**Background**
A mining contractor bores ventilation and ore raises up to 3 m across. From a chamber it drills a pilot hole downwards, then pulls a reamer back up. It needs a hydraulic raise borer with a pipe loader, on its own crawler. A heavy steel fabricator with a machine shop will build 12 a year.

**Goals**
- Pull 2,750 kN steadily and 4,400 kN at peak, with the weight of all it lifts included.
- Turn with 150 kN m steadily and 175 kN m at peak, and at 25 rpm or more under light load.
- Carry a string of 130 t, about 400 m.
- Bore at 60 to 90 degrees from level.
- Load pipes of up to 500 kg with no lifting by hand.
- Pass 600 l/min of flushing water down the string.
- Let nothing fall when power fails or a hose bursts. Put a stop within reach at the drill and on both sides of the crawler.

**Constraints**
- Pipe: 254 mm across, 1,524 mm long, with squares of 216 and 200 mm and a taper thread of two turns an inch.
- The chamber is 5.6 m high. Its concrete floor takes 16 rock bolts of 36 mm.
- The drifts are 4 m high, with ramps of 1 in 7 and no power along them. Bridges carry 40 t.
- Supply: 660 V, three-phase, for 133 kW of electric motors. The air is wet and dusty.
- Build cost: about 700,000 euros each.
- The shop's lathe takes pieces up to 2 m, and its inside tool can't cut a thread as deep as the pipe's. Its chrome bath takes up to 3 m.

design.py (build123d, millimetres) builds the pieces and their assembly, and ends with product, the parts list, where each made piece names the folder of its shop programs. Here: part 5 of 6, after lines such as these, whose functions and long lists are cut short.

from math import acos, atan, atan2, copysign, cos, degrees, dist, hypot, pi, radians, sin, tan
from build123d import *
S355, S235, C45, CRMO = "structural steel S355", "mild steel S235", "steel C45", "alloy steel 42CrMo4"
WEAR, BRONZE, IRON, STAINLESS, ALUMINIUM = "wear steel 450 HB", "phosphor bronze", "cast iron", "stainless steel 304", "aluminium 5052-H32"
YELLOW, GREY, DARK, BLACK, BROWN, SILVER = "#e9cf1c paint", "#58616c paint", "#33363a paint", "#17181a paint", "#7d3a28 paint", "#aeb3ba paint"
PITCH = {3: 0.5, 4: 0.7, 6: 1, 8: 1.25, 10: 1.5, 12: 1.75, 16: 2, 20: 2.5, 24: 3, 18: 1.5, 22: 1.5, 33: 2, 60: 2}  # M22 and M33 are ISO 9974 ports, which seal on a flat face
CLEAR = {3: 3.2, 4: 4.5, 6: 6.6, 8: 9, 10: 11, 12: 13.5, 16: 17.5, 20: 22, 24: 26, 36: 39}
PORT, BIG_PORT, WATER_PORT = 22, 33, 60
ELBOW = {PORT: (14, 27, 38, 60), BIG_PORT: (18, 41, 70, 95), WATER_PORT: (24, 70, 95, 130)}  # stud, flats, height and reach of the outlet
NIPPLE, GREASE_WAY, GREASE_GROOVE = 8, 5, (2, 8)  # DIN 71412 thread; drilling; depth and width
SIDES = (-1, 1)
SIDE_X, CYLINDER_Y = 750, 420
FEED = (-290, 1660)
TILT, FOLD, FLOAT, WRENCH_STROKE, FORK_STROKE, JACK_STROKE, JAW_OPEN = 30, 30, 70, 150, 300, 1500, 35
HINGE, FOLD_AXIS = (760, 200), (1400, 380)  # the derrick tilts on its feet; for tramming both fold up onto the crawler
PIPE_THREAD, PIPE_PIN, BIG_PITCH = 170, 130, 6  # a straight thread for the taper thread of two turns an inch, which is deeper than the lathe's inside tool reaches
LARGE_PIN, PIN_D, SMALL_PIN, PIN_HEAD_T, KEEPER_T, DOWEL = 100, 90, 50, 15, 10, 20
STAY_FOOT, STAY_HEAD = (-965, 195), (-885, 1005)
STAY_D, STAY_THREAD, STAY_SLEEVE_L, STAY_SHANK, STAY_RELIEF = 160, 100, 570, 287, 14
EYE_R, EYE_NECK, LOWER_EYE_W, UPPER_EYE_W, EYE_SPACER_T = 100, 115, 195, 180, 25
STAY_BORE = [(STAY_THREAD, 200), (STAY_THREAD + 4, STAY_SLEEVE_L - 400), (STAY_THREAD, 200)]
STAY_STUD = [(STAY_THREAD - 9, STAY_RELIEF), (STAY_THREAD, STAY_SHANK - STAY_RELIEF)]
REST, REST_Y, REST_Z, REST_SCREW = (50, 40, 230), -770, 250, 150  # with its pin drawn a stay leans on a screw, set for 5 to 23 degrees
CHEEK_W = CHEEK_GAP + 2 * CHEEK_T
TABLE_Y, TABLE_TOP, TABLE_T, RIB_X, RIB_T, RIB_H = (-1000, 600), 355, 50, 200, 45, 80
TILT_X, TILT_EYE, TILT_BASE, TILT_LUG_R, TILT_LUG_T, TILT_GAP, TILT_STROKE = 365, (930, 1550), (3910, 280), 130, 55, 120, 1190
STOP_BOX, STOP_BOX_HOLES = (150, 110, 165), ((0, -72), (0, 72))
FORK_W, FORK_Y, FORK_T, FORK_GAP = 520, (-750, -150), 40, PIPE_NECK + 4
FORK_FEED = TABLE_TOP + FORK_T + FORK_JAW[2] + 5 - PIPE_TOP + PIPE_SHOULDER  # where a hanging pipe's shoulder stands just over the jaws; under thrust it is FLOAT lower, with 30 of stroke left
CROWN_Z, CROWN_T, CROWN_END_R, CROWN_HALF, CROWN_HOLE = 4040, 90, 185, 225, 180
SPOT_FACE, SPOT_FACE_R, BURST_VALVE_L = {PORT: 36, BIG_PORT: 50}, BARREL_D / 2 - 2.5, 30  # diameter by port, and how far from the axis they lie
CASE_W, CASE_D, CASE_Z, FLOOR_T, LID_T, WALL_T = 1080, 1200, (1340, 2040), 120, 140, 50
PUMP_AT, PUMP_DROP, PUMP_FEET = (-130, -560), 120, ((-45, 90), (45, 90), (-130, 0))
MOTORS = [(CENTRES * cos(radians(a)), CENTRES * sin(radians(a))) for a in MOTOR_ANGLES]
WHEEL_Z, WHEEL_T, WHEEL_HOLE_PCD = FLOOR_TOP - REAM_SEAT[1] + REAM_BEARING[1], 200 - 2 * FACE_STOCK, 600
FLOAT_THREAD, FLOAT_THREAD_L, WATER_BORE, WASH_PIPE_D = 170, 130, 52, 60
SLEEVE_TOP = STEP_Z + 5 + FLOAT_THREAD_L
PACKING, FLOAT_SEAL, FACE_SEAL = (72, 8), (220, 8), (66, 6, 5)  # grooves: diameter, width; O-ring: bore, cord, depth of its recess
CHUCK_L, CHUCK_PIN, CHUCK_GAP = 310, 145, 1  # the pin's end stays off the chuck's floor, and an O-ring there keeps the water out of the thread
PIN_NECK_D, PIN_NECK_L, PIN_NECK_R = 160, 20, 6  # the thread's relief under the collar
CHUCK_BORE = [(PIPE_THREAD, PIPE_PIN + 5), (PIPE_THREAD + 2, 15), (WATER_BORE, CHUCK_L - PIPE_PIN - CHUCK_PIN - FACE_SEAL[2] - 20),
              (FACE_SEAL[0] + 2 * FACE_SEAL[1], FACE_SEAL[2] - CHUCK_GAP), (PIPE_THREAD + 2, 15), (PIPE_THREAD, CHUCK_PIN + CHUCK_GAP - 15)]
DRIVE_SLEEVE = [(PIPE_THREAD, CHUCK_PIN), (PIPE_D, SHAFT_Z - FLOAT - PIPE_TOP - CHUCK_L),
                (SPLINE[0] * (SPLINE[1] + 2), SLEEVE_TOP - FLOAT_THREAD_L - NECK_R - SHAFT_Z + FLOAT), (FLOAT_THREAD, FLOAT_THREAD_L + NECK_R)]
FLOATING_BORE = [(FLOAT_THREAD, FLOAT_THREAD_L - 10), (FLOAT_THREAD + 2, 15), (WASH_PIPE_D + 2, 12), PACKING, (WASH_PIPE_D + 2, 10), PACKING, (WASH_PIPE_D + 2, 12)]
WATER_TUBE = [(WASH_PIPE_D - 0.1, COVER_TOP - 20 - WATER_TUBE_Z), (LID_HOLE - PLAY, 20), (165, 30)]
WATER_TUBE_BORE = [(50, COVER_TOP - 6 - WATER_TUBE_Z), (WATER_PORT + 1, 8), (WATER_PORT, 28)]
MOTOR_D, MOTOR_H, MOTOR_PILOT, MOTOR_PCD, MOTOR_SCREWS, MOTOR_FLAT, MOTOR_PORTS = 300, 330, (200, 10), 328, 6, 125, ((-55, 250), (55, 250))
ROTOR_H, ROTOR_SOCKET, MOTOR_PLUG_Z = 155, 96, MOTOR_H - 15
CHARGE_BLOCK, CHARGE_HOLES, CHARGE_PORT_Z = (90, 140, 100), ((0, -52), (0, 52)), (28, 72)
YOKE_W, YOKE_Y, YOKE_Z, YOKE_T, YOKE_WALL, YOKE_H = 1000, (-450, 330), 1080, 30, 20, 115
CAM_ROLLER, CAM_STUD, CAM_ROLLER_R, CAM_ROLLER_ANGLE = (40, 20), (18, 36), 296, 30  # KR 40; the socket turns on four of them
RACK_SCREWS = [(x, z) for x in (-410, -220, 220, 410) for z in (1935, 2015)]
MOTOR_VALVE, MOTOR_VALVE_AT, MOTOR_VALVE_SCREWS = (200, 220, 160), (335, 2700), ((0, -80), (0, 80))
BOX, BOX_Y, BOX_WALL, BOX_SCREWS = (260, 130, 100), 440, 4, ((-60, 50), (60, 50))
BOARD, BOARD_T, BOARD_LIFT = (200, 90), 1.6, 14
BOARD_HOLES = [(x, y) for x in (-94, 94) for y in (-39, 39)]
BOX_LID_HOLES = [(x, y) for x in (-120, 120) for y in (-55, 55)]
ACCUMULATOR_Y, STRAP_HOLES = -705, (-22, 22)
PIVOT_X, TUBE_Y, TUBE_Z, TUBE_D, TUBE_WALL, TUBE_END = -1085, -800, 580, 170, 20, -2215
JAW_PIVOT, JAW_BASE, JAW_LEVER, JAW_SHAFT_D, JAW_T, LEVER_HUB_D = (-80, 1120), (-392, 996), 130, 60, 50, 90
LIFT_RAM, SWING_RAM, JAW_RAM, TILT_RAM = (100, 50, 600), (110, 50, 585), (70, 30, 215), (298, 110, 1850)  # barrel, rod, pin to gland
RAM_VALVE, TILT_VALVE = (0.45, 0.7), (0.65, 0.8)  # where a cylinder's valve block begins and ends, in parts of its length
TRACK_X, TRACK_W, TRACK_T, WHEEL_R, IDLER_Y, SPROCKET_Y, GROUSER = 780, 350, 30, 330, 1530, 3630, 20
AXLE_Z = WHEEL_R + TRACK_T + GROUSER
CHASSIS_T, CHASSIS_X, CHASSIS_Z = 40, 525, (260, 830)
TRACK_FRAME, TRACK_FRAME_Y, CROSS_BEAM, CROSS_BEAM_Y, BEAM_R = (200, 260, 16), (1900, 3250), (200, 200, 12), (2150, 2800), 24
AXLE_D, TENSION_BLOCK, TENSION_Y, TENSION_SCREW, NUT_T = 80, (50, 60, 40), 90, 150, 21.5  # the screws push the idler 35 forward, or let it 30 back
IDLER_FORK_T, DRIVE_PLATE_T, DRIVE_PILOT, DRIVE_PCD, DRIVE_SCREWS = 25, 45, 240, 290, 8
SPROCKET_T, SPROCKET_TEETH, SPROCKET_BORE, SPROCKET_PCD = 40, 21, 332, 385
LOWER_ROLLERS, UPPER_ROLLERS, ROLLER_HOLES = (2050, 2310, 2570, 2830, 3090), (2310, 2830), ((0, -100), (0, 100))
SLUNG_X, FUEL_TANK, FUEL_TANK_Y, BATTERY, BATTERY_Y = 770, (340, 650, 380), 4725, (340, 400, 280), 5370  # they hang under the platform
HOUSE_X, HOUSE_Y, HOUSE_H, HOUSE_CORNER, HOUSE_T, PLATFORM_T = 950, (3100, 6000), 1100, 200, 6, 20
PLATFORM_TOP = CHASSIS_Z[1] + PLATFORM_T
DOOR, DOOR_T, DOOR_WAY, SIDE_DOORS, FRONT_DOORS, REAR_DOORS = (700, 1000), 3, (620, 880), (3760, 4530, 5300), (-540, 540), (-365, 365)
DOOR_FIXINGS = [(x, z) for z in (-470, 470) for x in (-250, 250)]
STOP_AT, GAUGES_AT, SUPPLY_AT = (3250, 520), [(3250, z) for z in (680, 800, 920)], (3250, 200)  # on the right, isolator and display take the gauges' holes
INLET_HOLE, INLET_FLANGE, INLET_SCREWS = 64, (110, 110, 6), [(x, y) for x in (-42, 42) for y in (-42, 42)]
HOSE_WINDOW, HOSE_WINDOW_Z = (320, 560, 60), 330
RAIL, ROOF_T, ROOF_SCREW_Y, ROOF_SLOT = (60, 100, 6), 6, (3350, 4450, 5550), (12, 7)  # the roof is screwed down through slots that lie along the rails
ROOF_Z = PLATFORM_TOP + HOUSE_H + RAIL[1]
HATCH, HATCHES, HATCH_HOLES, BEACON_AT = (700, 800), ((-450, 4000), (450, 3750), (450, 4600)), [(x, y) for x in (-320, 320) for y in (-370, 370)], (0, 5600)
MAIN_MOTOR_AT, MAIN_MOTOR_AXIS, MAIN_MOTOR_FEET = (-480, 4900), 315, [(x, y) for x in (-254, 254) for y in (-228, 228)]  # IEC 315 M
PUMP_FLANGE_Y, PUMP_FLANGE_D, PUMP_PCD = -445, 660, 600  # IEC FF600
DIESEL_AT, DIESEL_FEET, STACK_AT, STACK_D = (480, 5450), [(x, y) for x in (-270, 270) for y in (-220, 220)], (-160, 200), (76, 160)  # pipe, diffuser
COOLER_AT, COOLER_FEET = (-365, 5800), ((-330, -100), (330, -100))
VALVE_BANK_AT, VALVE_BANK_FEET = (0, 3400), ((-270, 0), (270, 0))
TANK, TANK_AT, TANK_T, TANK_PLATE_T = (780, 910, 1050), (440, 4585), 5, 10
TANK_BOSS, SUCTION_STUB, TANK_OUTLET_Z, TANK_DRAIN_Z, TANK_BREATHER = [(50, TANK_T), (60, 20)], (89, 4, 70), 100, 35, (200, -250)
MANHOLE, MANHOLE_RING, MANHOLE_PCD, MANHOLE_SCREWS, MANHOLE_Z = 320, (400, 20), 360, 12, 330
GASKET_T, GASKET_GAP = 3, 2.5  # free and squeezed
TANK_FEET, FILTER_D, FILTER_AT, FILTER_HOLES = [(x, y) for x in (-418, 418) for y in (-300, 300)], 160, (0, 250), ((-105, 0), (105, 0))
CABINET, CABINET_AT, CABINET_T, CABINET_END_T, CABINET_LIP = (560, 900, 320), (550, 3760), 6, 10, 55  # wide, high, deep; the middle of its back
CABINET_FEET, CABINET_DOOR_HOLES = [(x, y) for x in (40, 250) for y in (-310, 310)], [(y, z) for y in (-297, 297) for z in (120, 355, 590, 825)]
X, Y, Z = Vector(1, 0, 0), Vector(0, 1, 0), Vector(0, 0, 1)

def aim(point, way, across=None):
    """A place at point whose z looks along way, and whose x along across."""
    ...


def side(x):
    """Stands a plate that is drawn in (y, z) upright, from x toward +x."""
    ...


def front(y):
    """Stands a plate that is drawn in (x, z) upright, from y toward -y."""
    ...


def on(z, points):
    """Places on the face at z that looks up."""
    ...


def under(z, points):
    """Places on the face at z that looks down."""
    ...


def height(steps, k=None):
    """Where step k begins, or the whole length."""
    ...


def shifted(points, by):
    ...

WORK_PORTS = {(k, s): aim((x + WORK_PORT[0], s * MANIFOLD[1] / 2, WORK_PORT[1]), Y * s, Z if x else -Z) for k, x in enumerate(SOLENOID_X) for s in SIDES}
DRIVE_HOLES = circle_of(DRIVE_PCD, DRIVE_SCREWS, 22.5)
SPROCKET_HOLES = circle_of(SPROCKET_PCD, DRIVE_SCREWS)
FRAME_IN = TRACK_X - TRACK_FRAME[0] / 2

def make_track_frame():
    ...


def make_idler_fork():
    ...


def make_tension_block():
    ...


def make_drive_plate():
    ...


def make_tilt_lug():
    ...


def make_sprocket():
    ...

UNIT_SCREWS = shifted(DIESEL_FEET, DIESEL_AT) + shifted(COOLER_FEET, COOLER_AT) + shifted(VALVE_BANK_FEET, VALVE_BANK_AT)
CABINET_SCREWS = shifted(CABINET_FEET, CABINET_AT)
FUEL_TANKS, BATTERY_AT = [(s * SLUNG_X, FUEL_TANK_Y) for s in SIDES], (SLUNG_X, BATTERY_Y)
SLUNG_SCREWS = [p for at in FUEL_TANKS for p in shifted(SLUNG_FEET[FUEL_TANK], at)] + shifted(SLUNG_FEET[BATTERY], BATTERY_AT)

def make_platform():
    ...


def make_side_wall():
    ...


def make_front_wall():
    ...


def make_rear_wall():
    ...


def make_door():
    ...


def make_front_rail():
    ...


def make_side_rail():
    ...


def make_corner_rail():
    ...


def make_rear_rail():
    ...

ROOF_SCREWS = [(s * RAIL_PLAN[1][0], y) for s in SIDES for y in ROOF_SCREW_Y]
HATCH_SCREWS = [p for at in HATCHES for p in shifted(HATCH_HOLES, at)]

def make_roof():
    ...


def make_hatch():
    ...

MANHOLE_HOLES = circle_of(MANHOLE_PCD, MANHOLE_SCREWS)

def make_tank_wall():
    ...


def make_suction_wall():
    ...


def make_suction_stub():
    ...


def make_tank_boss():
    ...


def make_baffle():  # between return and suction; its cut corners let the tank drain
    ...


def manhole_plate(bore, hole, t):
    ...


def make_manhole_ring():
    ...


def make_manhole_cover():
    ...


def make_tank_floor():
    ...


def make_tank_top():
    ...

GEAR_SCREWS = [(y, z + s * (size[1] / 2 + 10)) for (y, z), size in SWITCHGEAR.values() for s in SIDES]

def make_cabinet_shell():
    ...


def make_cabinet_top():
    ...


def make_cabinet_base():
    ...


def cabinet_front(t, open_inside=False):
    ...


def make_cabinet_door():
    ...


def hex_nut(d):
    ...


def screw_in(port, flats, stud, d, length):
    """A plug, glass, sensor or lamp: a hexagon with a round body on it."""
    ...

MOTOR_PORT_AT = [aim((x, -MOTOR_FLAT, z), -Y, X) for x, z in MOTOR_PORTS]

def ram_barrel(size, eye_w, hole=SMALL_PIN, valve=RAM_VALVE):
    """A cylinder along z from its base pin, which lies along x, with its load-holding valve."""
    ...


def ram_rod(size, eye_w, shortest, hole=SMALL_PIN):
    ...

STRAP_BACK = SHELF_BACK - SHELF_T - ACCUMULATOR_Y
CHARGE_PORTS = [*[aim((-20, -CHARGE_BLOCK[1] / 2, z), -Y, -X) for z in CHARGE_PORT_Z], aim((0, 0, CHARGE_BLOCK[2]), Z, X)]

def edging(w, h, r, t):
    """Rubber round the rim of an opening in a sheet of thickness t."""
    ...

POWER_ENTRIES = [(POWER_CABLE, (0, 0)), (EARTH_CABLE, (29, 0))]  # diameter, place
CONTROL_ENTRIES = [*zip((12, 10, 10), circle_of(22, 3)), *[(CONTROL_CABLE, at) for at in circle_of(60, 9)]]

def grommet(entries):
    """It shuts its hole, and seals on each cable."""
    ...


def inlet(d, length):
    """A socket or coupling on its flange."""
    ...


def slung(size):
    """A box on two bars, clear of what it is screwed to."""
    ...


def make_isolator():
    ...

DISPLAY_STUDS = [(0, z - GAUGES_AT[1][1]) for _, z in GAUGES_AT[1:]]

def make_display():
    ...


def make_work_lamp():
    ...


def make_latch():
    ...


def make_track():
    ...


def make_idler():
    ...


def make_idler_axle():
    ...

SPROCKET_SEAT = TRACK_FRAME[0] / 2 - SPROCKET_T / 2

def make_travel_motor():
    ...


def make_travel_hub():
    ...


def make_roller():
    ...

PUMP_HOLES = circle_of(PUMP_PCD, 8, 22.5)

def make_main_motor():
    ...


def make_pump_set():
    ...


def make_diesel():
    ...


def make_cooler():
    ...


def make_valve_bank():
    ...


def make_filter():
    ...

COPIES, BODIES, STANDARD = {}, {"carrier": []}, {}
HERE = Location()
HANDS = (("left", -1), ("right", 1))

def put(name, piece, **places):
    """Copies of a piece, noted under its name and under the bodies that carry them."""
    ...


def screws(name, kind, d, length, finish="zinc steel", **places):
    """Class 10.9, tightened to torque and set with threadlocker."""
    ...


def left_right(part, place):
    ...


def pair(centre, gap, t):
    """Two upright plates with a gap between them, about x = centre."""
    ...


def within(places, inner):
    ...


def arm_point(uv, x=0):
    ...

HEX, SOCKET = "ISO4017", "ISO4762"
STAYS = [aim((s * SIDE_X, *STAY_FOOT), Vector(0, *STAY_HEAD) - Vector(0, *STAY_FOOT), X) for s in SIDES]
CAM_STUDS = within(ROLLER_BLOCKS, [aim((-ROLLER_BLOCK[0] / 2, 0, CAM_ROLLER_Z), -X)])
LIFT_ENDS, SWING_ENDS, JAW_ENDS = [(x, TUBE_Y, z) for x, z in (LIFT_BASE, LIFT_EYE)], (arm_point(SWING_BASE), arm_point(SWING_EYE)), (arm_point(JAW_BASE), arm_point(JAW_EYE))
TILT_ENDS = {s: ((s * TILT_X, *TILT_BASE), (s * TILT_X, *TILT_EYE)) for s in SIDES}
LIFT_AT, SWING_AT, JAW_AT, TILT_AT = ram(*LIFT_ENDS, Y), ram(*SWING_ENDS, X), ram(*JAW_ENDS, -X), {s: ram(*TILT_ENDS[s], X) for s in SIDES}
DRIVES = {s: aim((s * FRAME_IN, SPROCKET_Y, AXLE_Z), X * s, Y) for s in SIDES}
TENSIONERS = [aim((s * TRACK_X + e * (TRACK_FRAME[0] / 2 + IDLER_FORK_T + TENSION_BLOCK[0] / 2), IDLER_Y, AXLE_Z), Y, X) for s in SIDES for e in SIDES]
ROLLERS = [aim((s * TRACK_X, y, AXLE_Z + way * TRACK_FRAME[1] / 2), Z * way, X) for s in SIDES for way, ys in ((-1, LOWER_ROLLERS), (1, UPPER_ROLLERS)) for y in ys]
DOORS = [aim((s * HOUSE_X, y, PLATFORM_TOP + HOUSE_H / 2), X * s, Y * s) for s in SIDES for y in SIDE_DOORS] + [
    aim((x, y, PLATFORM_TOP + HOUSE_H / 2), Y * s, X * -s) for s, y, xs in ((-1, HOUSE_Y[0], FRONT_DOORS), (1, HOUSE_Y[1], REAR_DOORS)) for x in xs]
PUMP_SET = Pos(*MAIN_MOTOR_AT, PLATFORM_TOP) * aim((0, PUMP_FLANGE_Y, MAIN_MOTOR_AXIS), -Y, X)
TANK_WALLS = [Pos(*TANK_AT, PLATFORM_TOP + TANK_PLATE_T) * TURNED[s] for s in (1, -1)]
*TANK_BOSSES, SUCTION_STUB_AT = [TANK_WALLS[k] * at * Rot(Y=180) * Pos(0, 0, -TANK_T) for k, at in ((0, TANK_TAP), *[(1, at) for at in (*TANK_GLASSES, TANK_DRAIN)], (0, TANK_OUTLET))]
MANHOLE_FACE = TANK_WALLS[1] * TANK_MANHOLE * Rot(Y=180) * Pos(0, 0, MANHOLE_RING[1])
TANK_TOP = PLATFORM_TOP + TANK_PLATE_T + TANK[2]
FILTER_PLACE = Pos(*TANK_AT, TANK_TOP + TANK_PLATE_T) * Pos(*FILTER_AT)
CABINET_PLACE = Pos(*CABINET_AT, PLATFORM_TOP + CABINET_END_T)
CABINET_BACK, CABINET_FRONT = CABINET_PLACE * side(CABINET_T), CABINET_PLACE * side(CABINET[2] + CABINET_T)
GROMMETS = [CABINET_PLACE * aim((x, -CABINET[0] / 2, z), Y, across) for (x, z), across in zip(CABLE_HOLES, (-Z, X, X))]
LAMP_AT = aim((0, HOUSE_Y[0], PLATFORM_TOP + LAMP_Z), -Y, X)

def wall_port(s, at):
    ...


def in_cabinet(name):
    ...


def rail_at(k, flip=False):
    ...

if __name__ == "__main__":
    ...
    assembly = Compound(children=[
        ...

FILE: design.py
        *put("Tilt lug", make_tilt_lug(), carrier=[p for s in SIDES for p in pair(s * TILT_X, TILT_GAP, TILT_LUG_T)]),  # Tilt lug
        *put("Tilt barrel", ram_barrel(TILT_RAM, TILT_GAP - 4, LARGE_PIN, TILT_VALVE), **left_right("tilt_barrel", lambda s: TILT_AT[s][0])),  # Tilt barrel
        *put("Tilt rod", ram_rod(TILT_RAM, TILT_GAP - 4, dist(TILT_BASE, TILT_EYE) - TILT_STROKE, LARGE_PIN), **left_right("tilt_rod", lambda s: TILT_AT[s][1])),  # Tilt rod
        *put("Track frame", make_track_frame(), carrier=[aim((s * TRACK_X, TRACK_FRAME_Y[0], AXLE_Z), Y, X) for s in SIDES]),  # Track frame
        *put("Idler fork", make_idler_fork(), carrier=[p * Pos(IDLER_Y, AXLE_Z) for s in SIDES for p in pair(s * TRACK_X, TRACK_FRAME[0], IDLER_FORK_T)]),  # Idler fork
        *put("Tension block", make_tension_block(), carrier=within(TENSIONERS, [Pos(0, 0, TENSION_Y)])),  # Tension block
        *put("Drive plate", make_drive_plate(), carrier=within(pair(0, 2 * (FRAME_IN - DRIVE_PLATE_T), DRIVE_PLATE_T), [Pos(SPROCKET_Y, AXLE_Z)])),  # Drive plate
        *put("Travel motor", make_travel_motor(), carrier=DRIVES.values()),  # Travel motor
        *put("Travel hub", make_travel_hub(), **left_right("sprocket", DRIVES.get)),  # Travel hub
        *screws("Travel motor bolt", HEX, 16, 70, carrier=within(DRIVES.values(), under(-DRIVE_PLATE_T, DRIVE_HOLES))),  # Travel motor bolt
        *put("Sprocket", make_sprocket(), **left_right("sprocket", lambda s: DRIVES[s] * Pos(0, 0, SPROCKET_SEAT))),  # Sprocket
        *screws("Sprocket bolt", HEX, 16, 60, **{f"{hand}_sprocket": within([DRIVES[s]], on(SPROCKET_SEAT + SPROCKET_T, SPROCKET_HOLES)) for hand, s in HANDS}),  # Sprocket bolt
        *put("Idler", make_idler(), **left_right("idler", lambda s: aim((s * TRACK_X, IDLER_Y, AXLE_Z), X))),  # Idler
        *put("Idler axle", make_idler_axle(), carrier=[aim((s * TRACK_X, IDLER_Y, AXLE_Z), X) for s in SIDES]),  # Idler axle
        *screws("Tension screw", HEX, 24, TENSION_SCREW, carrier=within(TENSIONERS, [Pos(0, 0, AXLE_D / 2 + TENSION_SCREW)])),  # Tension screw
        *put("Lock nut", hex_nut(24), carrier=within(TENSIONERS, [Pos(0, 0, TENSION_Y + TENSION_BLOCK[2])]), feet=[aim((s * SIDE_X, REST_Y + REST[1] / 2, REST_Z), Y) for s in SIDES]),  # Lock nut
        *put("Roller", make_roller(), carrier=ROLLERS),  # Roller
        *screws("Roller bolt", HEX, 16, 35, carrier=within(ROLLERS, on(15, ROLLER_HOLES))),  # Roller bolt
        *put("Track", make_track(), carrier=[side(s * TRACK_X) * Pos((IDLER_Y + SPROCKET_Y) / 2, AXLE_Z) for s in SIDES]),  # Track

        *put("Platform", make_platform(), carrier=[Pos(0, 0, CHASSIS_Z[1])]),  # Platform
        *put("Side wall", make_side_wall(), carrier=within(pair(0, 2 * (HOUSE_X - HOUSE_T), HOUSE_T), [Pos(0, PLATFORM_TOP)])),  # Side wall
        *put("Front wall", make_front_wall(), carrier=[front(HOUSE_Y[0] + HOUSE_T) * Pos(0, PLATFORM_TOP)]),  # Front wall
        *put("Edge trim", edging(*HOSE_WINDOW, HOUSE_T), carrier=[front(HOUSE_Y[0] + HOUSE_T) * Pos(0, PLATFORM_TOP + HOSE_WINDOW_Z)]),  # Edge trim
        *put("Rear wall", make_rear_wall(), carrier=[Pos(0, 0, PLATFORM_TOP)]),  # Rear wall
        *put("Front rail", make_front_rail(), carrier=[rail_at(0)]),  # Front rail
        *put("Side rail", make_side_rail(), carrier=[rail_at(5, True), rail_at(1)]),  # Side rail
        *put("Corner rail", make_corner_rail(), carrier=[rail_at(4), rail_at(2)]),  # Corner rail
        *put("Rear rail", make_rear_rail(), carrier=[rail_at(3)]),  # Rear rail
        *put("Roof", make_roof(), carrier=[Pos(0, 0, ROOF_Z)]),  # Roof
        *put("Hatch", make_hatch(), carrier=on(ROOF_Z + ROOF_T, HATCHES)),  # Hatch
        *put("Door", make_door(), carrier=DOORS),  # Door
        *put("Latch", make_latch(), carrier=within(DOORS, on(DOOR_T, DOOR_FIXINGS[2:]))),  # Latch
        *screws("Cover screw", HEX, 6, 12, carrier=on(ROOF_Z + ROOF_T, ROOF_SCREWS) + on(ROOF_Z + 2 * ROOF_T, HATCH_SCREWS) + within(DOORS, on(DOOR_T, DOOR_FIXINGS[:2]))),  # Cover screw
        *screws("Inlet screw", HEX, 6, 12, carrier=within([wall_port(s, SUPPLY_AT) for s in SIDES], on(INLET_FLANGE[2], INLET_SCREWS))),  # Inlet screw
        *put("Beacon", screw_in(PORT, 100, 16, 96, 120), carrier=on(ROOF_Z + ROOF_T, [BEACON_AT])),  # Beacon
        *put("Gauge", screw_in(PORT, 30, 20, 100, 30), carrier=[wall_port(-1, at) for at in GAUGES_AT]),  # Gauge
        *put("Isolator", make_isolator(), carrier=[wall_port(1, GAUGES_AT[0])]),  # Isolator
        *put("Display", make_display(), carrier=[wall_port(1, GAUGES_AT[1])]),  # Display
        *put("Work lamp", make_work_lamp(), carrier=[LAMP_AT]),  # Work lamp
        *put("Supply socket", inlet(90, 70), carrier=[wall_port(1, SUPPLY_AT)]),  # Supply socket
        *put("Water coupling", inlet(76, 80), carrier=[wall_port(-1, SUPPLY_AT)]),  # Water coupling
        *put("Main motor", make_main_motor(), carrier=on(PLATFORM_TOP, [MAIN_MOTOR_AT])),  # Main motor
        *screws("Main motor bolt", HEX, 20, 60, carrier=on(PLATFORM_TOP + 40, shifted(MAIN_MOTOR_FEET, MAIN_MOTOR_AT))),  # Main motor bolt
        *put("Pump set", make_pump_set(), carrier=[PUMP_SET]),  # Pump set
        *screws("Pump set bolt", HEX, 20, 50, carrier=within([PUMP_SET], on(25, PUMP_HOLES))),  # Pump set bolt
        *put("Diesel", make_diesel(), carrier=on(PLATFORM_TOP, [DIESEL_AT])),  # Diesel
        *put("Fuel tank", slung(FUEL_TANK), carrier=[aim((*at, CHASSIS_Z[1]), -Z, X * s) for s, at in zip(SIDES, FUEL_TANKS)]),  # Fuel tank
        *put("Battery box", slung(BATTERY), carrier=under(CHASSIS_Z[1], [BATTERY_AT])),  # Battery box
        *screws("Box bolt", HEX, 16, 30, carrier=under(CHASSIS_Z[1] - 12, SLUNG_SCREWS)),  # Box bolt
        *put("Cooler", make_cooler(), carrier=on(PLATFORM_TOP, [COOLER_AT])),  # Cooler
        *put("Valve bank", make_valve_bank(), carrier=on(PLATFORM_TOP, [VALVE_BANK_AT])),  # Valve bank
        *screws("Unit bolt", HEX, 16, 35, carrier=on(PLATFORM_TOP + 15, UNIT_SCREWS)),  # Unit bolt
        *screws("Tank bolt", HEX, 16, 30, carrier=on(PLATFORM_TOP + TANK_PLATE_T, shifted(TANK_FEET, TANK_AT))),  # Tank bolt
        *put("Tank floor", make_tank_floor(), carrier=on(PLATFORM_TOP, [TANK_AT])),  # Tank floor
        *put("Suction wall", make_suction_wall(), carrier=TANK_WALLS[:1]),  # Suction wall
        *put("Tank wall", make_tank_wall(), carrier=TANK_WALLS[1:]),  # Tank wall
        *put("Suction stub", make_suction_stub(), carrier=[SUCTION_STUB_AT]),  # Suction stub
        *put("Tank boss", make_tank_boss(), carrier=TANK_BOSSES),  # Tank boss
        *put("Baffle", make_baffle(), carrier=[TANK_WALLS[0] * front(TANK_T / 2)]),  # Baffle
        *put("Manhole ring", make_manhole_ring(), carrier=[MANHOLE_FACE * Pos(0, 0, -MANHOLE_RING[1])]),  # Manhole ring
        *put("Manhole gasket", manhole_plate(MANHOLE, CLEAR[10], GASKET_T), carrier=[MANHOLE_FACE]),  # Manhole gasket
        *put("Manhole cover", make_manhole_cover(), carrier=[MANHOLE_FACE * Pos(0, 0, GASKET_GAP)]),  # Manhole cover
        *screws("Manhole bolt", HEX, 10, 30, carrier=within([MANHOLE_FACE], on(GASKET_GAP + TANK_PLATE_T, MANHOLE_HOLES))),  # Manhole bolt
        *put("Tank top", make_tank_top(), carrier=on(TANK_TOP, [TANK_AT])),  # Tank top
        *put("Filter", make_filter(), carrier=[FILTER_PLACE]),  # Filter
        *screws("Filter screw", SOCKET, 8, 20, carrier=within([FILTER_PLACE], on(12, FILTER_HOLES))),  # Filter screw
        *put("Cabinet shell", make_cabinet_shell(), carrier=[CABINET_PLACE]),  # Cabinet shell
        *put("Cabinet base", make_cabinet_base(), carrier=[CABINET_PLACE * Pos(0, 0, -CABINET_END_T)]),  # Cabinet base
        *put("Cabinet top", make_cabinet_top(), carrier=[CABINET_PLACE * Pos((CABINET[2] + CABINET_T - 8) / 2, 0, CABINET[1])]),  # Cabinet top
        *screws("Cabinet bolt", HEX, 12, 25, carrier=on(PLATFORM_TOP + CABINET_END_T, CABINET_SCREWS)),  # Cabinet bolt
        *in_cabinet("Breaker"),  # Breaker
        *in_cabinet("Contactor"),  # Contactor
        *in_cabinet("Soft starter"),  # Soft starter
        *in_cabinet("Power supply"),  # Power supply
        *in_cabinet("Safety relay"),  # Safety relay
        *in_cabinet("Controller"),  # Controller
        *in_cabinet("Control breaker"),  # Control breaker
        *in_cabinet("Motor breaker"),  # Motor breaker
        *in_cabinet("Earth bar"),  # Earth bar
        *put("Grommet", grommet(POWER_ENTRIES), carrier=GROMMETS[:2]),  # Grommet
        *put("Control grommet", grommet(CONTROL_ENTRIES), carrier=GROMMETS[2:]),  # Control grommet
        *screws("Switchgear screw", SOCKET, 6, 10, carrier=within([CABINET_BACK], on(4, GEAR_SCREWS))),  # Switchgear screw
        *put("Cabinet gasket", cabinet_front(GASKET_T, open_inside=True), carrier=[CABINET_FRONT]),  # Cabinet gasket
        *put("Cabinet door", make_cabinet_door(), carrier=[CABINET_FRONT * Pos(0, 0, GASKET_GAP)]),  # Cabinet door
        *screws("Cabinet door screw", SOCKET, 6, 12, carrier=within([CABINET_FRONT], on(GASKET_GAP + DOOR_T, CABINET_DOOR_HOLES))),  # Cabinet door screw
    ])

    # ---- The product
    def each(*names):
        return [f"{name}-{k + 1}" for name in names for k in range(len(COPIES[name]))]

    def share(k, n, *names):
        """The copies that belong to the k-th of n like groups."""
        return [copy for name in names for copy in each(name)[k * len(COPIES[name]) // n:(k + 1) * len(COPIES[name]) // n]]

    SHAPES = {copy: shape for name, shapes in COPIES.items() for copy, shape in zip(each(name), shapes)}
    BOXES = {copy: shape.bounding_box(optimal=False) for copy, shape in SHAPES.items()}

    def touch(a, b):
        return all(p <= s + 1 and r <= q + 1 for p, q, r, s in zip(BOXES[a].min, BOXES[a].max, BOXES[b].min, BOXES[b].max))

    def joined(how, name, *others):
        """Each copy of name with those of the others that it meets."""
        return [[a, b, how] for a in each(name) for b in each(*others) if touch(a, b) and (a < b or not b.startswith(name + "-"))]

    def fit(copies, way, travel=None):
        """A step for copies that come from one side."""
        copies, way = each(copies) if isinstance(copies, str) else copies, Vector(way).normalized()
        deep = max(sum(abs(a * b) for a, b in zip(BOXES[c].size, way)) for c in copies) if travel is None else travel
        return {"put": copies, "from": [round(v, 4) for v in way], "travel": round(deep) + 10}

    def axial(copies, sign=1, travel=None):
        """Steps for copies that each come along their own axis."""
        ways = {}
        for copy in each(copies) if isinstance(copies, str) else copies:
            ways.setdefault(tuple(round(sign * v, 4) + 0 for v in SHAPES[copy].location.z_axis.direction), []).append(copy)
        return [fit(group, way, travel) for way, group in ways.items()]

    def at_end(name, copy):
        """The copies of name that lie in line with a pin, and next to it."""
        axis = SHAPES[copy].location.z_axis
        return [c for c in each(name) if (off := SHAPES[c].location.position - axis.position).cross(axis.direction).length < 1 and off.length < 600]

    def pinned(*copies, way_in=()):
        """Steps for pins, with their keepers and bolts; way_in leads on from beside their places."""
        ends = lambda *names: [c for copy in copies for name in names for c in at_end(name, copy)]
        steps = [*axial(list(copies), -1), *axial(ends("Keeper", "Small keeper"))]
        steps = [{"put": step["put"], "path": [list(Vector(step["from"]) * step["travel"]), *way_in]} if way_in else step for step in steps]
        return steps + axial(ends("Keeper bolt", "Small keeper bolt"), 1, 500 if way_in else None)

    def group(name, first, *steps):
        return {"group": name, "steps": [{"put": each(first) if isinstance(first, str) else first}, *steps]}

    def made(material, finish, *names, **more):
        return {name: {"folder": name.lower().replace(" ", "_"), "material": material, "finish": finish, **more} for name in names}

    def bought(what, finish, material="steel", threads=None, **more):
        """One bought unit; more gives its pieces' grams by name."""
        kilos = {name.replace("_", " "): kg for name, kg in more.items()}
        return {name: {"bought": what, "finish": finish[k] if isinstance(finish, tuple) else finish, "material": material, "grams": round(1000 * kg),
                       **({"threads": threads[name]} if name in (threads or {}) else {})} for k, (name, kg) in enumerate(kilos.items())}

    def thread(d, places, length, male=False, pitch=None):
        """Threads that run from each place along its -z."""
        return [{"male": male, "d": d, "pitch": pitch or PITCH[d], "from": list(p.position), "to": list((p * Pos(0, 0, -length)).position)} for p in places]

    def stud(d, length):
        return thread(d, [HERE], length, True)

    def eye_thread(width):
        return thread(STAY_THREAD, [aim((0, EYE_NECK + STAY_SHANK, width / 2), Y)], STAY_STUD[1][1], True, BIG_PITCH)

    pieces = {
        **made(S355, GREY, "Sole", "Stay lug", "Hinge lug", "Eye spacer", "Stay rest", "Fold arm", "Cradle beam", "Cheek", "Loader cheek", "Pin boss", "Stay doubler", "Cheek cap", "Deck", "Table", "Table rib", "Table beam", "Back plate",
               "Sensor plate", "Stop stand", "Stop shelf", "Fork slide", "Slide post", "Fork guide", "Column", "Column foot", "Column flange", "Crown"),
        **made(CRMO, GREY, "Lower eye", threads=eye_thread(LOWER_EYE_W)),
        **made(CRMO, GREY, "Upper eye", threads=eye_thread(UPPER_EYE_W)),  # left-handed, like the sleeve's end that takes it, and listed without its hand
        **made(CRMO, GREY, "Stay sleeve", threads=thread(STAY_THREAD, [Pos(0, 0, STAY_SLEEVE_L), Rot(X=180)], STAY_BORE[0][1], pitch=BIG_PITCH)),
        **made(CRMO, DARK, "Frame pin", "Hinge pin", "Fold pin", "Pivot pin", "Tilt pin", "Hub pin"),
        **made(CRMO, YELLOW, "Lift pin", "Rod pin", "Arm pin", "Jaw shaft"),
        **made(S355, GREY, "Keeper"),
        **made(WEAR, GREY, "Fork", "Fork jaw"),
        **made(CRMO, "steel", "Starter bush", "Gear shaft", "Bull gear", "Pinion shaft"),
        **made(C45, "steel", "Shim"),
        **made(C45, "chrome", "Piston rod"),
        **made(IRON, "cast iron", "Gland", "Piston"),
        **made(BRONZE, "bronze", "Guide bush", "Arm bush"),
        **made(S355, YELLOW, "Small keeper", "Lift lug", "Cross tube", "Barrel", "Barrel cap", "Barrel collar", "Stop ring", "Shelf pad", "Gland ring", "Case floor", "Floor ring", "Case front", "Case rear",
               "Case side", "Lower wing", "Upper wing", "Retainer", "Barrel clamp", "Lid", "Nose ring", "Hose lug", "Yoke floor", "Yoke front", "Yoke side", "Bracket base", "Bracket side", "Tube root",
               "Loader tube", "Tube cap", "Lug hub", "Swing ear", "Lift ear", "Arm side", "Arm back", "Arm front", "Arm hub", "Arm tube", "Arm rib", "Arm tie", "Pin spacer", "Fixed jaw", "Moving jaw",
               "Lever hub", "Jaw lever", "Tilt lug", "Swivel cover", "Roller block", "Slotted tie", "Sensor bracket"),
        **made(ALUMINIUM, BLACK, "Name plate"),
        **made(ALUMINIUM, SILVER, "Mark plate"),
        **made(CRMO, "steel", "Floating shaft", threads=thread(FLOAT_THREAD, [Rot(X=180)], FLOATING_BORE[0][1], pitch=BIG_PITCH)),

        **made(CRMO, "blackened steel", "Drive sleeve", threads=thread(FLOAT_THREAD, [Pos(0, 0, height(DRIVE_SLEEVE))], FLOAT_THREAD_L, True, BIG_PITCH)
               + thread(PIPE_THREAD, [Rot(X=180)], CHUCK_PIN - PIN_NECK_L, True, BIG_PITCH)),
        **made(CRMO, "blackened steel", "Chuck", threads=thread(PIPE_THREAD, [Rot(X=180)], CHUCK_BORE[0][1], pitch=BIG_PITCH)
               + thread(PIPE_THREAD, [Pos(0, 0, CHUCK_L)], CHUCK_BORE[-1][1], pitch=BIG_PITCH)),
        **made(CRMO, "blackened steel", "Chuck key"),
        **made(STAINLESS, "chrome", "Water tube", threads=thread(WATER_PORT, [Pos(0, 0, height(WATER_TUBE))], WATER_TUBE_BORE[-1][1])),
        **made(S355, DARK, "Socket bell", "Socket flange", "Chassis plate", "Cross beam", "Bearer", "Track frame", "Idler fork", "Tension block", "Drive plate", "Platform", "Fold stop", "Tilt beam"),
        **made(WEAR, DARK, "Socket jaw", "Socket disc", "Socket neck", "Sprocket"),
        **made(C45, "zinc steel", "Manifold"),
        **made(WEAR, "blackened steel", "Jaw pad"),
        **made(S235, DARK, "Rack plate", "Rack shelf", "Rack rib", "Front rail", "Side rail", "Corner rail", "Rear rail", "Roof", "Tank floor", "Tank wall", "Suction wall", "Suction stub", "Tank top",
               "Baffle", "Manhole ring", "Manhole cover"),
        **made(S235, DARK, "Tank boss", threads=thread(BIG_PORT, [Pos(0, 0, height(TANK_BOSS))], height(TANK_BOSS))),
        **made(S235, GREY, "Left shelf"),
        **made(S235, SILVER, "Right shelf", "Shelf gusset", "Shelf apron", "Cabinet shell", "Cabinet base", "Cabinet top", "Cabinet door"),
        **made(S235, YELLOW, "Side wall", "Front wall", "Rear wall", "Door", "Hatch"),
        **made("FR4", "green", "Valve board"),
        **STANDARD,
        "Lock nut": {"bought": "ISO4032 M24", "finish": "zinc steel"},
        **bought("hardened dowel pin ISO 8734, 20 m6 x 80", "steel", Dowel=0.2),
        **bought("heavy slotted spring pin ISO 8752, 20 x 90", "steel", Spring_pin=0.14),
        **bought("expanding pin 90 x 360", DARK, Stay_pin=19),
        **bought("parallel key DIN 6885 A 45 x 25 x 180", "steel", Key=1.5),
        **bought("raise drill starter pipe 254 x 800", "#6b4a35 paint", threads={"Drill pipe": thread(PIPE_THREAD, [Pos(0, 0, PIPE_PIN)], PIPE_PIN, True, BIG_PITCH)}, Drill_pipe=275),  # the work, not the rig; drawn as screwed on
        **bought("spherical roller thrust bearing 29452 E", "steel", Ream_bearing_seat=45, Ream_bearing=55),
        **bought("spherical roller thrust bearing 29352 E", "steel", Pilot_bearing_seat=22, Pilot_bearing=27),
        **bought("cylindrical roller bearing NU 1052 M", "steel", Guide_bearing_outer=20, Guide_bearing_inner=9),
        **bought("cylindrical roller bearing NJ 2220 E C3", "steel", Pinion_bearing_outer=3.4, Pinion_bearing_inner=1.4),
        **bought("two-speed radial piston hydraulic motor 2500 / 1250 cm3, 35 MPa, hollow splined shaft", (BLACK, "steel"), threads={
            "Motor case": thread(BIG_PORT, [*MOTOR_PORT_AT, Pos(0, 0, MOTOR_PLUG_Z)], 26) + thread(12, on(MOTOR_H, CHARGE_HOLES), 26)}, Motor_case=125, Motor_rotor=20),
        **bought("rotary lip seal NBR 260 x 300 x 20", "black rubber", "rubber NBR", Lip_seal=0.6),
        **bought("rotary water seal NBR 60 x 72 x 8", "black rubber", "rubber NBR", Packing=0.01),
        **bought("piston seal NBR 232 x 220 x 8", "black rubber", "rubber NBR", Float_seal=0.04),
        **bought("O-ring NBR 66 x 6", "black rubber", "rubber NBR", Face_seal=0.008),
        **bought("sealed cam follower KR 40 PP", "steel", threads={"Cam stud": stud(*CAM_STUD)}, Cam_stud=0.14, Cam_roller=0.12),
        **bought("wrapped bronze bush with graphite pockets, ISO 3547, 90 x 95 x 80", "bronze", "bronze", Pivot_bush=0.5),
        **bought("bronze bush with graphite plugs, 60 x 70 x 135", "bronze", "bronze", Jaw_bush=1.1),
        **bought("grease nipple DIN 71412 A, M8", "zinc steel", threads={"Grease nipple": stud(NIPPLE, 6)}, Grease_nipple=0.007),
        **bought("wiper ring NBR 273 x 285 x 12", "black rubber", "rubber NBR", Wiper=0.06),
        **bought("wiper ring NBR 180 x 196 x 10", "black rubber", "rubber NBR", Rod_wiper=0.05),
        **bought("sealing grommet for two cables, IP65, for a hole of 90 in sheet of 6", "black rubber", "rubber EPDM", Grommet=0.05),
        **bought("sealing grommet for twelve cables, IP65, for a hole of 90 in sheet of 6", "black rubber", "rubber EPDM", Control_grommet=0.05),
        **bought("flat door gasket EPDM, 3 thick", "black rubber", "rubber EPDM", Cabinet_gasket=0.16),
        **bought("flat gasket NBR 320 x 400 x 3", "black rubber", "rubber NBR", Manhole_gasket=0.17),
        **bought("edge trim for sheet of 6, 1660 long", "black rubber", "rubber EPDM", Edge_trim=0.2),
        **bought("rod seal NBR 180 x 200 x 12, 40 MPa", "black rubber", "rubber NBR", Rod_seal=0.09),
        **bought("compact piston seal NBR 250 x 230 x 20, 40 MPa", "black rubber", "rubber NBR", Piston_seal=0.18),
        **bought("static seal NBR 250 x 7 with back-up ring", "black rubber", "rubber NBR", Gland_seal=0.02),
        **bought("hydraulic cylinder 250/110, stroke 1190, 32 MPa, with load-holding valve", (YELLOW, "chrome"), Tilt_barrel=430, Tilt_rod=205),
        **bought("hydraulic cylinder 80/50, stroke 370, 32 MPa, with load-holding valve and position sensor, 24 V, CAN", (GREY, "chrome"), Lift_barrel=22, Lift_rod=12),
        **bought("hydraulic cylinder 90/50, stroke 350, 32 MPa, with load-holding valve and position sensor, 24 V, CAN", (DARK, "chrome"), Swing_barrel=22, Swing_rod=11),
        **bought("hydraulic cylinder 50/30, stroke 85, 32 MPa, with lock valve", (GREY, "chrome"), Jaw_barrel=5, Jaw_rod=2.5),
        **bought("hydraulic cylinder 63/40, stroke 300, 32 MPa, on feet, with lock valve for both ways", (DARK, "chrome"), threads={"Fork rod": thread(20, [Rot(X=180)], 40)}, Fork_barrel=16, Fork_rod=8),
        **bought("hydraulic cylinder 50/32, stroke 150, 32 MPa, flanged, with lock valve", (YELLOW, "chrome"), threads={"Wrench rod": thread(20, [Rot(X=180)], 40)}, Wrench_barrel=8.5, Wrench_rod=1.5),
        **bought("hydraulic cylinder 125/100, stroke 1500, 32 MPa, with lock valve and roof pad", (GREY, "chrome"), Jack_barrel=115, Jack_rod=105),
        **bought("lubricating pump unit, motor 660 V 0.75 kW with gear pump of five outlets", ("#6f7880 paint", "aluminium"), threads={"Oil pump": thread(PORT, [aim((190, 0, -PUMP_DROP - 45), -Z)], 20)}, Pump_motor=14, Oil_pump=4),
        **bought("bladder accumulator 2.5 l, 33 MPa", BROWN, threads={"Left accumulator": thread(PORT, under(-30, [(0, 0)]), 20)}, Left_accumulator=14),
        **bought("bladder accumulator 3 l, 33 MPa", SILVER, threads={"Right accumulator": thread(PORT, under(-30, [(0, 0)]), 20)}, Right_accumulator=15),
        **bought("accumulator clamp 160", "zinc steel", threads={"Left strap": thread(8, [aim((x, STRAP_BACK, 0), Y) for x in STRAP_HOLES], 14)}, Left_strap=0.6),
        **bought("accumulator clamp 140", "zinc steel", threads={"Right strap": thread(8, [aim((x, STRAP_BACK, 0), Y) for x in STRAP_HOLES], 14)}, Right_strap=0.6),
        **bought("adjustable elbow fitting M22 x 1.5, 24 degree cone", "zinc steel", threads={"Elbow": stud(PORT, ELBOW[PORT][0])}, Elbow=0.3),
        **bought("adjustable elbow fitting M33 x 2, 24 degree cone", "zinc steel", threads={"Large elbow": stud(BIG_PORT, ELBOW[BIG_PORT][0])}, Large_elbow=1.1),
        **bought("adjustable elbow fitting M60 x 2 for water hose DN 50", "zinc steel", threads={"Water elbow": stud(WATER_PORT, ELBOW[WATER_PORT][0])}, Water_elbow=3),
        **bought("hose-burst valve M22 x 1.5, 35 MPa, shuts at 80 l/min", "zinc steel", threads={"Burst valve": stud(PORT, ELBOW[PORT][0]) + thread(PORT, [Pos(0, 0, BURST_VALVE_L)], 16)}, Burst_valve=0.2),
        **bought("rubber hose strap with buckle, EPDM, 50 wide", "black rubber", "rubber EPDM", Hose_strap=0.1),
        **bought("quick coupling for gear oil, M22 x 1.5", "zinc steel", threads={"Filling coupling": stud(PORT, 14)}, Filling_coupling=0.15),
        **bought("magnetic drain plug M22 x 1.5", "zinc steel", threads={"Drain plug": stud(PORT, 14)}, Drain_plug=0.1),
        **bought("port plug M33 x 2", YELLOW, threads={"Plug": stud(BIG_PORT, 20)}, Plug=0.3),
        **bought("port plug M22 x 1.5", "zinc steel", threads={"Gallery plug": stud(PORT, 14)}, Gallery_plug=0.1),
        **bought("filler and breather cap M22 x 1.5", BLACK, threads={"Breather": stud(PORT, 10)}, Breather=0.15),
        **bought("oil sight glass M33 x 2", "aluminium", "aluminium", {"Sight glass": stud(BIG_PORT, 20)}, Sight_glass=0.1),
        **bought("in-cylinder draw-wire stroke sensor 2 m, 24 V, CAN", YELLOW, threads={"Stroke sensor": stud(BIG_PORT, 24)}, Stroke_sensor=3),
        **bought("inductive speed sensor M18, 24 V", "stainless steel", threads={"Speed sensor": stud(18, WALL_T)}, Speed_sensor=0.3),
        **bought("ultrasonic distance sensor M18, 24 V", "stainless steel", threads={"Jaw sensor": stud(18, 40)}, Jaw_sensor=0.1),
        **bought("ultrasonic distance sensor M18, range 1 m, 24 V", "stainless steel", threads={"Pipe sensor": stud(18, 40)}, Pipe_sensor=0.1),
        **bought("proportional valve NG10, ISO 4401-05, two coils 24 V 1.2 A, 35 MPa", BLACK, Solenoid_valve=6.5),
        **bought("valve block for two motors in parallel or in series, with cross-over reliefs, 35 MPa", BLACK, threads={"Motor valve": thread(16, under(0, MOTOR_VALVE_SCREWS), 30)}, Motor_valve=38),
        **bought("balance and relief valve block for two cylinders, 35 MPa", "zinc steel", Distributor=12),
        **bought("accumulator safety and charging block, 35 MPa", "zinc steel", threads={"Charging block": thread(PORT, CHARGE_PORTS, 16)}, Charging_block=8),
        **bought("inlet block with the fork's valve and reliefs, 24 V, CAN, 35 MPa", "zinc steel", Table_valve=28),
        **bought("proportional valve block for the loader, three sections with their reliefs and sensor inputs, 24 V, CAN, 35 MPa", BLACK, Loader_valve=28),
        **bought("die-cast junction box 260 x 130 x 100, IP66, with glands", SILVER, "aluminium", {
            "Junction box": thread(3, on(BOARD_LIFT, BOARD_HOLES), 9) + thread(4, on(BOX[2], BOX_LID_HOLES), 16) + thread(10, [aim((x, -BOX[1] / 2, z), -Y) for x, z in BOX_SCREWS], 13)}, Junction_box=1.5),
        **bought("clear lid for the junction box", "clear", "PC", Junction_lid=0.16),
        **bought("local control box, IP66", "#8b9096 paint", threads={"Stop box": thread(PORT, [aim((-30, -STOP_BOX[1] / 2, 60), -Y)], 50)}, Stop_box=3),
        **bought("emergency stop button 22 mm, two NC contacts", "#c0281e plastic", "PA6", {"Stop button": stud(PORT, 40)}, Stop_button=0.1),
        **bought("travel drive: hydraulic motor, planetary reducer and spring brake, 25 kN m", DARK, threads={
            "Travel motor": thread(16, under(0, DRIVE_HOLES), 30), "Travel hub": thread(16, on(SPROCKET_SEAT, SPROCKET_HOLES), 25)}, Travel_motor=85, Travel_hub=90),
        **bought("track idler 660 with its axle", DARK, Idler=140, Idler_axle=14),
        **bought("sealed track roller 150", DARK, Roller=26),
        **bought("steel track chain with shoes, 350 wide", "#4a4a48 paint", Track=560),
        **bought("captive door fastener M6", "black plastic", "zinc", {"Latch": stud(6, 10)}, Latch=0.15),
        **bought("warning beacon 24 V 5 W", "#c0281e plastic", "PC", {"Beacon": stud(PORT, 16)}, Beacon=0.4),
        **bought("pressure gauge 100, 40 MPa", "stainless steel", threads={"Gauge": stud(PORT, 20)}, Gauge=0.6),
        **bought("lockable handle with flexible drive for the main breaker, IP65", "#c0281e plastic", "PA6", {"Isolator": stud(PORT, 20)}, Isolator=0.4),
        **bought("machine display 24 V 10 W, CAN, IP66", "black plastic", "aluminium", {"Display": thread(PORT, on(0, DISPLAY_STUDS), 20, True)}, Display=1.6),
        **bought("LED work lamp 24 V 20 W", "#8b9096 paint", "aluminium", {"Work lamp": stud(PORT, 20)}, Work_lamp=1),
        **bought("flanged supply socket 660 V 200 A, three poles and earth", DARK, "aluminium", Supply_socket=1.5),
        **bought("flanged cam coupling DN 50 for flushing water", "zinc steel", Water_coupling=2),
        **bought("three-phase motor IEC 315 M, 660 V 132 kW", "#3d5a80 paint", threads={"Main motor": thread(20, [aim((x, PUMP_FLANGE_Y, MAIN_MOTOR_AXIS + v), -Y) for x, v in PUMP_HOLES], 30)}, Main_motor=1000),
        **bought("tandem axial piston pump 190 + 71 cm3, 35 MPa, with power control and bell housing", DARK, Pump_set=260),
        **bought("diesel engine 60 kW with travel pump, radiator, exhaust purifier and lagged stack", DARK, Diesel=440),
        **bought("steel fuel tank 80 l with filler cap", YELLOW, Fuel_tank=32),
        **bought("starter battery 24 V 70 Ah in its box, with fuse and switch", DARK, Battery_box=52),
        **bought("oil cooler with hydraulic fan", BLACK, "aluminium", Cooler=75),
        **bought("proportional valve bank, nine sections with main reliefs, 35 MPa, 24 V, CAN", DARK, Valve_bank=85),
        **bought("return filter 600 l/min with down pipe", "aluminium", "aluminium", Filter=10),
        **bought("circuit breaker 690 V 200 A with earth-leakage release", "black plastic", "PA6", Breaker=4.5),
        **bought("circuit breaker 690 V 4 A", "#8b9096 plastic", "PA6", Control_breaker=0.3),
        **bought("motor-protective circuit breaker 690 V 1 to 1.6 A", "#8b9096 plastic", "PA6", Motor_breaker=0.3),
        **bought("earth bar, six terminals", "brass", "brass", Earth_bar=0.4),
        **bought("contactor 690 V 185 A, coil 24 V", "#8b9096 plastic", "PA6", Contactor=5),
        **bought("soft starter 690 V 132 kW with phase monitor and overload trip", "#8b9096 plastic", "aluminium", Soft_starter=18),
        **bought("power supply 660 V to 24 V 20 A with fused outputs", "aluminium", "aluminium", Power_supply=1.6),
        **bought("safety relay 24 V", "#e9cf1c plastic", "PA6", Safety_relay=0.3),
        **bought("mobile machine controller 24 V, CAN, with radio remote receiver", "black plastic", "aluminium", Controller=1.3),
    }

    joins = [  # all welds are MAG fillets or bevelled butts
        *joined("weld", "Sole", "Stay lug", "Hinge lug", "Stay rest", "Fold arm"), *joined("weld", "Fold arm", "Cradle beam"), *joined("weld", "Stay lug", "Eye spacer"),
        *[join for cheek_name in ("Cheek", "Loader cheek") for join in joined("weld", cheek_name, "Pin boss", "Stay doubler", "Deck", "Cheek cap", "Table", "Table beam", "Back plate", "Stop stand")],
        *joined("weld", "Table", "Table rib", "Table beam", "Back plate", "Fork guide", "Sensor plate"), *joined("weld", "Table beam", "Table rib"),
        *joined("weld", "Lift lug", "Back plate", "Cross tube"), *joined("weld", "Stop stand", "Stop shelf"),
        *joined("rests", "Starter bush", "Table"), *joined("weld", "Fork", "Fork jaw"), *joined("weld", "Fork slide", "Slide post"),
        *joined("weld", "Column", "Column foot", "Column flange"),
        *joined("weld", "Barrel", "Barrel cap", "Barrel collar", "Stop ring", "Shelf pad"),
        *joined("weld", "Case floor", "Floor ring", "Case front", "Case rear", "Case side", "Lower wing"), *joined("weld", "Case side", "Case front", "Case rear", "Lower wing", "Upper wing"),
        *joined("press", "Guide bush", "Lower wing", "Upper wing"), *joined("press", "Lip seal", "Nose ring", "Lid"), *joined("tie", "Hose strap", "Barrel"),
        *joined("press", "Gear shaft", "Bull gear", "Ream bearing", "Pilot bearing", "Guide bearing inner"), *joined("press", "Pinion shaft", "Pinion bearing inner"),
        *joined("weld", "Yoke floor", "Yoke front", "Yoke side", "Roller block"), *joined("weld", "Yoke front", "Yoke side"),
        *joined("weld", "Socket jaw", "Socket bell", "Socket disc"), *joined("weld", "Socket neck", "Socket disc", "Socket flange"),
        *joined("weld", "Shelf gusset", "Right shelf", "Shelf apron"), *joined("weld", "Shelf apron", "Right shelf"),
        *joined("weld", "Rack plate", "Rack shelf", "Rack rib"), *joined("clamp", "Left strap", "Left accumulator"), *joined("clamp", "Right strap", "Right accumulator"),
        *joined("weld", "Bracket base", "Bracket side"), *joined("weld", "Loader tube", "Tube root", "Tube cap"), *joined("weld", "Lug hub", "Swing ear", "Lift ear"),
        *joined("weld", "Arm side", "Arm back", "Arm front", "Arm hub", "Arm tube", "Arm rib", "Arm tie", "Slotted tie", "Sensor bracket", "Pin spacer"),
        *joined("press", "Arm hub", "Arm bush"), *joined("press", "Jaw bush", "Arm side"), *joined("press", "Pivot bush", "Tube root"),
        *joined("weld", "Lever hub", "Jaw lever"), *joined("press", "Spring pin", "Jaw shaft", "Moving jaw", "Lever hub"), *joined("press", "Dowel", "Case side"),
        *joined("weld", "Chassis plate", "Cross beam", "Tilt beam", "Fold stop", "Bearer", "Platform"), *joined("weld", "Tilt beam", "Tilt lug"), *joined("weld", "Track frame", "Cross beam", "Idler fork", "Drive plate"),
        *joined("weld", "Idler fork", "Tension block"),
        *joined("weld", "Platform", "Side wall", "Front wall", "Rear wall"), *joined("weld", "Side wall", "Front wall", "Rear wall", "Side rail"),
        *joined("weld", "Front rail", "Front wall", "Side rail"), *joined("weld", "Rear wall", "Corner rail", "Rear rail"), *joined("weld", "Corner rail", "Side rail", "Rear rail"),
        *joined("weld", "Suction wall", "Tank wall", "Tank floor", "Tank top", "Suction stub", "Baffle"), *joined("weld", "Tank wall", "Tank floor", "Tank top", "Baffle", "Manhole ring"),
        *[[copy, "Tank wall-1" if k else "Suction wall-1", "weld"] for k, copy in enumerate(each("Tank boss"))],
        *joined("weld", "Cabinet shell", "Cabinet base", "Cabinet top"),
    ]

    def hinge(name, on_body, moves, at, axis, span=None, **more):
        return {"name": name, "type": "hinge", "on": on_body, "moves": moves, "at": list(at), "axis": list(axis), **({"range": list(span)} if span else {}), **more}

    def slide(name, on_body, moves, at, axis, span, **more):
        return {**hinge(name, on_body, moves, at, axis, span, **more), "type": "slide"}

    def ram_joints(name, on_body, ends, across, stroke, swing=(-5, 5)):
        """A cylinder that swings on its base pin; its rod's eye closes a loop."""
        return [hinge(f"{name} barrel", on_body, f"{name} barrel".replace(" ", "_"), ends[0], across, swing),
                slide(f"{name} rod", f"{name} barrel".replace(" ", "_"), f"{name} rod".replace(" ", "_"), ends[1], (Vector(ends[1]) - Vector(ends[0])).normalized(), stroke)]

    PIN_DRAWN = CHEEK_W + 20
    UNPINNED, SET_DOWN = {f"{hand} stay pin": PIN_DRAWN for hand, _ in HANDS}, {"fold": 0}
    # The stays are turnbuckles of 805 to 1175; with the four holes they lock the derrick at any tilt. They are drawn as set, with no joint of their own
    # The loader's bracket covers the left cheek's lower holes: there the pin goes in from the table's side.
    # For tramming the head is run down and the anchors and stay pins are drawn. The tilt cylinders lay the derrick on the cradle beam, and the rest of
    #   their stroke folds derrick and feet onto the crawler: the soles then clear the floor by 250, and the weight stands between idlers and sprockets.
    joints = [
        hinge("fold", "carrier", "feet", (0, *FOLD_AXIS), -X, (0, FOLD), after={**UNPINNED, "tilt": TILT}),
        hinge("tilt", "feet", "derrick", (0, *HINGE), -X, (0, TILT), after={**UNPINNED, "fold": 0}),
        *[slide(f"{hand} stay pin", "derrick", f"{hand}_stay_pin", (s * SIDE_X, *STAY_HEAD), X * s, (0, PIN_DRAWN), comes_out=True) for hand, s in HANDS],
        *[joint for hand, s in HANDS for joint in ram_joints(f"{hand} tilt", "carrier", TILT_ENDS[s], X, (-TILT_STROKE, 0))],
        slide("feed", "derrick", "head", (0, 0, CASE_Z[0]), Z, FEED),
        hinge("rotation", "head", "spindle", (0, 0, WHEEL_Z), -Z),
        *[hinge(f"pinion {k + 1}", "head", f"pinion_{k + 1}", (*at, WHEEL_Z), -Z) for k, at in enumerate(MOTORS)],
        slide("float", "spindle", "chuck", (0, 0, SLEEVE_TOP), Z, (0, FLOAT), holds_by="load"),
        slide("wrench", "head", "yoke", (0, 0, YOKE_Z), Z, (-WRENCH_STROKE, 0)),
        slide("socket", "chuck", "socket", (0, 0, YOKE_Z), Z, (-WRENCH_STROKE - FLOAT, 0)),
        *[hinge(f"cam roller {k}", "yoke", f"cam_roller_{k}", (at * Pos(0, 0, CAM_ROLLER[1] / 2)).position, at.z_axis.direction) for k, at in enumerate(CAM_STUDS, 1)],
        slide("fork", "derrick", "fork", (0, FORK_Y[0], TABLE_TOP), Y, (0, FORK_STROKE), after={"feed": FORK_FEED}),
        *[slide(f"{hand} jack", "derrick", f"{hand}_jack", (s * SIDE_X, 0, CROWN_Z), Z, (0, JACK_STROKE)) for hand, s in HANDS],
        hinge("lift", "derrick", "tube", (PIVOT_X, TUBE_Y, TUBE_Z), Y, (0, 90), after={**SET_DOWN, "feed": FEED[1]}), *ram_joints("lift", "derrick", LIFT_ENDS, Y, (0, 370), (-1, 90)),
        hinge("swing", "tube", "arm", arm_point((0, 0)), -X, (0, 90), after=SET_DOWN), *ram_joints("swing", "arm", SWING_ENDS, X, (-350, 0)),
        hinge("jaws", "arm", "jaws", arm_point(JAW_PIVOT), -X, (-2, JAW_OPEN), after=SET_DOWN), *ram_joints("jaw", "arm", JAW_ENDS, X, (-80, 5)),
        *[hinge(f"{hand} {part}", "carrier", f"{hand}_{body}", (s * TRACK_X, y, AXLE_Z), X) for hand, s in HANDS for part, body, y in (("track", "sprocket", SPROCKET_Y), ("idler", "idler", IDLER_Y))],
    ]

    MANIFOLD_ELBOWS = len(WORK_PORTS) + 1
    UNDER_PLATFORM = [[round(1100 * v) for v in TILT_AT[1][0].z_axis.direction], [0, 0, 1500]]  # a tilt cylinder is lowered before the house, and slid back along its axis
    UNDER_CHASSIS = [[0, 0, 100 - TILT_BASE[1]], [0, HOUSE_Y[1] - TILT_BASE[0] + 200, 0]]  # its base pin is brought from the rear
    order = [
        *[group(f"stay {k}", share(k, 2, "Stay sleeve"), fit(share(k, 2, "Lower eye"), STAYS[k].z_axis.direction * -1), fit(share(k, 2, "Upper eye"), STAYS[k].z_axis.direction)) for k in range(2)],
        *[group(f"foot {k}", share(k, 2, "Sole"), fit(share(k, 2, "Stay lug", "Hinge lug", "Stay rest", "Fold arm"), Z), fit(share(k, 2, "Eye spacer"), Z)) for k in range(2)],
        *[group(f"set screw {k}", [screw], fit([nut], -Y, 120)) for k, (screw, nut) in enumerate(zip(each("Tension screw", "Rest screw"), each("Lock nut")))],
        group("feet", ["@foot 0"], fit("Cradle beam", X, 50), fit(["@foot 1"], X, 50), *[fit([f"@stay {k}"], Z, 250) for k in range(2)], *pinned(*each("Frame pin")[:2]),
              *[fit([f"@set screw {k}"], Y, 120) for k in (4, 5)]),
        group("fork", "Fork", fit("Fork jaw", Z)),
        group("slide", "Fork slide", fit("Slide post", Z), fit(["@fork"], -Z, 100), *axial("Fork bolt")),
        group("frame", "Table", fit("Table rib", -Z), fit("Table beam", -Z), fit("Sensor plate", -Z), fit("Fork guide", Z), fit("Back plate", Y), fit(["Cheek-1"], -X), fit(["Cheek-2"], X), fit("Cheek cap", Z), fit(["Loader cheek-1"], -X), fit(["Cheek-3"], X),
              fit("Pin boss", Z, 250), fit("Stay doubler", -Y, 250), fit(share(0, 2, "Deck"), Z), fit(share(1, 2, "Deck"), -Z), fit("Lift lug", Y), fit("Cross tube", Y, 250), fit("Stop stand", -X), fit("Stop shelf", Z),
              fit("Starter bush", Z), fit(each("Table valve", "Loader valve"), -Z), *axial("Table valve screw"), *axial("Pipe sensor"), fit(["@slide"], Z, 400),
              fit(each("Fork barrel", "Fork rod"), Z, 400), *axial("Fork barrel screw"), *axial("Fork rod bolt"), fit("Stop box", Z), *axial("Stop box screw"), *axial(["Stop button-1"])),
        *[group(f"piston {k}", share(k, 4, "Piston"), {"put": share(k, 4, "Piston seal"), "in_place": "opened"}, {"put": share(k + 4, 8, "Rod seal"), "in_place": "opened"},
                fit(share(k, 4, "Piston rod"), -Z, 40), *axial(share(k, 4, "Piston screw"))) for k in range(4)],
        *[group(f"gland {k}", share(k, 4, "Gland"), {"put": share(k, 4, "Gland seal"), "in_place": "opened"}, {"put": share(k, 8, "Rod seal"), "in_place": "opened"}) for k in range(4)],
        *[group(f"cylinder {k}", share(k, 4, "Barrel"), fit(share(k, 4, "Barrel collar"), -Z, 650), fit(share(k, 4, "Stop ring"), -Z), fit(share(k, 4, "Barrel cap"), Z),
                *([fit(share(k, 2, "Shelf pad"), -Y)] if k < 2 else []), fit([f"@piston {k}"], -Z, 2000), fit([f"@gland {k}"], -Z, 1000), fit(share(k, 4, "Rod wiper"), -Z, 850), fit(share(k, 4, "Gland ring"), -Z, 850),
                *axial(share(k, 4, "Gland screw")), fit([each("Stroke sensor", "Plug")[k]], Z), *axial([each(name)[k] for name in ("Burst valve", "Large elbow")])) for k in range(4)],
        *[group(f"column {k}", share(k, 2, "Column"), fit(share(k, 2, "Column foot"), -Z, 50), fit(share(k, 2, "Column flange"), Z)) for k in range(2)],
        group("gear", "Gear shaft", *axial("Key"), fit("Bull gear", -Z, 530), fit(each("Ream bearing", "Ream bearing seat"), -Z, 330), fit("Shim", Z, 110), fit(each("Pilot bearing", "Pilot bearing seat"), Z, 110)),
        *[group(f"pinion {k}", share(k, 4, "Pinion shaft"), fit(share(2 * k, 8, "Pinion bearing inner", "Pinion bearing outer"), -Z),
                fit(share(2 * k + 1, 8, "Pinion bearing inner", "Pinion bearing outer"), Z, 250)) for k in range(4)],
        group("chuck", "Chuck", fit(["Face seal-2"], Z, CHUCK_PIN + FACE_SEAL[1])),
        group("sleeve", "Drive sleeve", fit(["@chuck"], -Z, CHUCK_PIN), *axial("Chuck key"), *axial("Chuck key screw, thread lock"), fit(["Face seal-1"], Z)),
        group("float", "Floating shaft", {"put": each("Packing", "Float seal"), "in_place": "opened"}),
        group("nose", "Nose ring", fit(["Lip seal-1"], -Z)),
        group("socket", "Socket disc", fit("Socket jaw", -Z), fit("Socket bell", -Z), fit("Socket neck", Z), fit("Socket flange", Z)),
        group("yoke", "Yoke floor", fit(["Yoke side-1"], -X), fit(["Yoke side-2"], X), fit("Yoke front", -Y), fit("Roller block", Z),
              *[fit(share(k, 4, "Cam stud", "Cam roller"), at.z_axis.direction) for k, at in enumerate(CAM_STUDS)], fit(["@socket"], Y, 700)),
        group("manifold", "Manifold", *axial(each("Elbow")[-MANIFOLD_ELBOWS:] + each("Gallery plug")), fit("Solenoid valve", -Y), *axial("Solenoid screw", 1, 120)),
        group("rack", "Rack plate", fit("Rack rib", Y), fit("Rack shelf", Z), fit(["@manifold"], -Y, 300), fit("Motor valve", -Y, 300), *axial(each("Rack bolt")[len(RACK_SCREWS):]),
              fit("Junction box", Z), *axial("Box screw"), fit("Valve board", -Y, 100), *axial("Board screw", 1, 100), fit("Junction lid", -Y), *axial("Box lid screw")),
        group("left shelf", "Left shelf", fit("Left strap", -Y), *axial(each("Strap screw")[:4])),
        group("right shelf", "Right shelf", fit("Shelf gusset", -Z), fit("Shelf apron", -Z), fit("Right strap", -Y), *axial(each("Strap screw")[4:])),
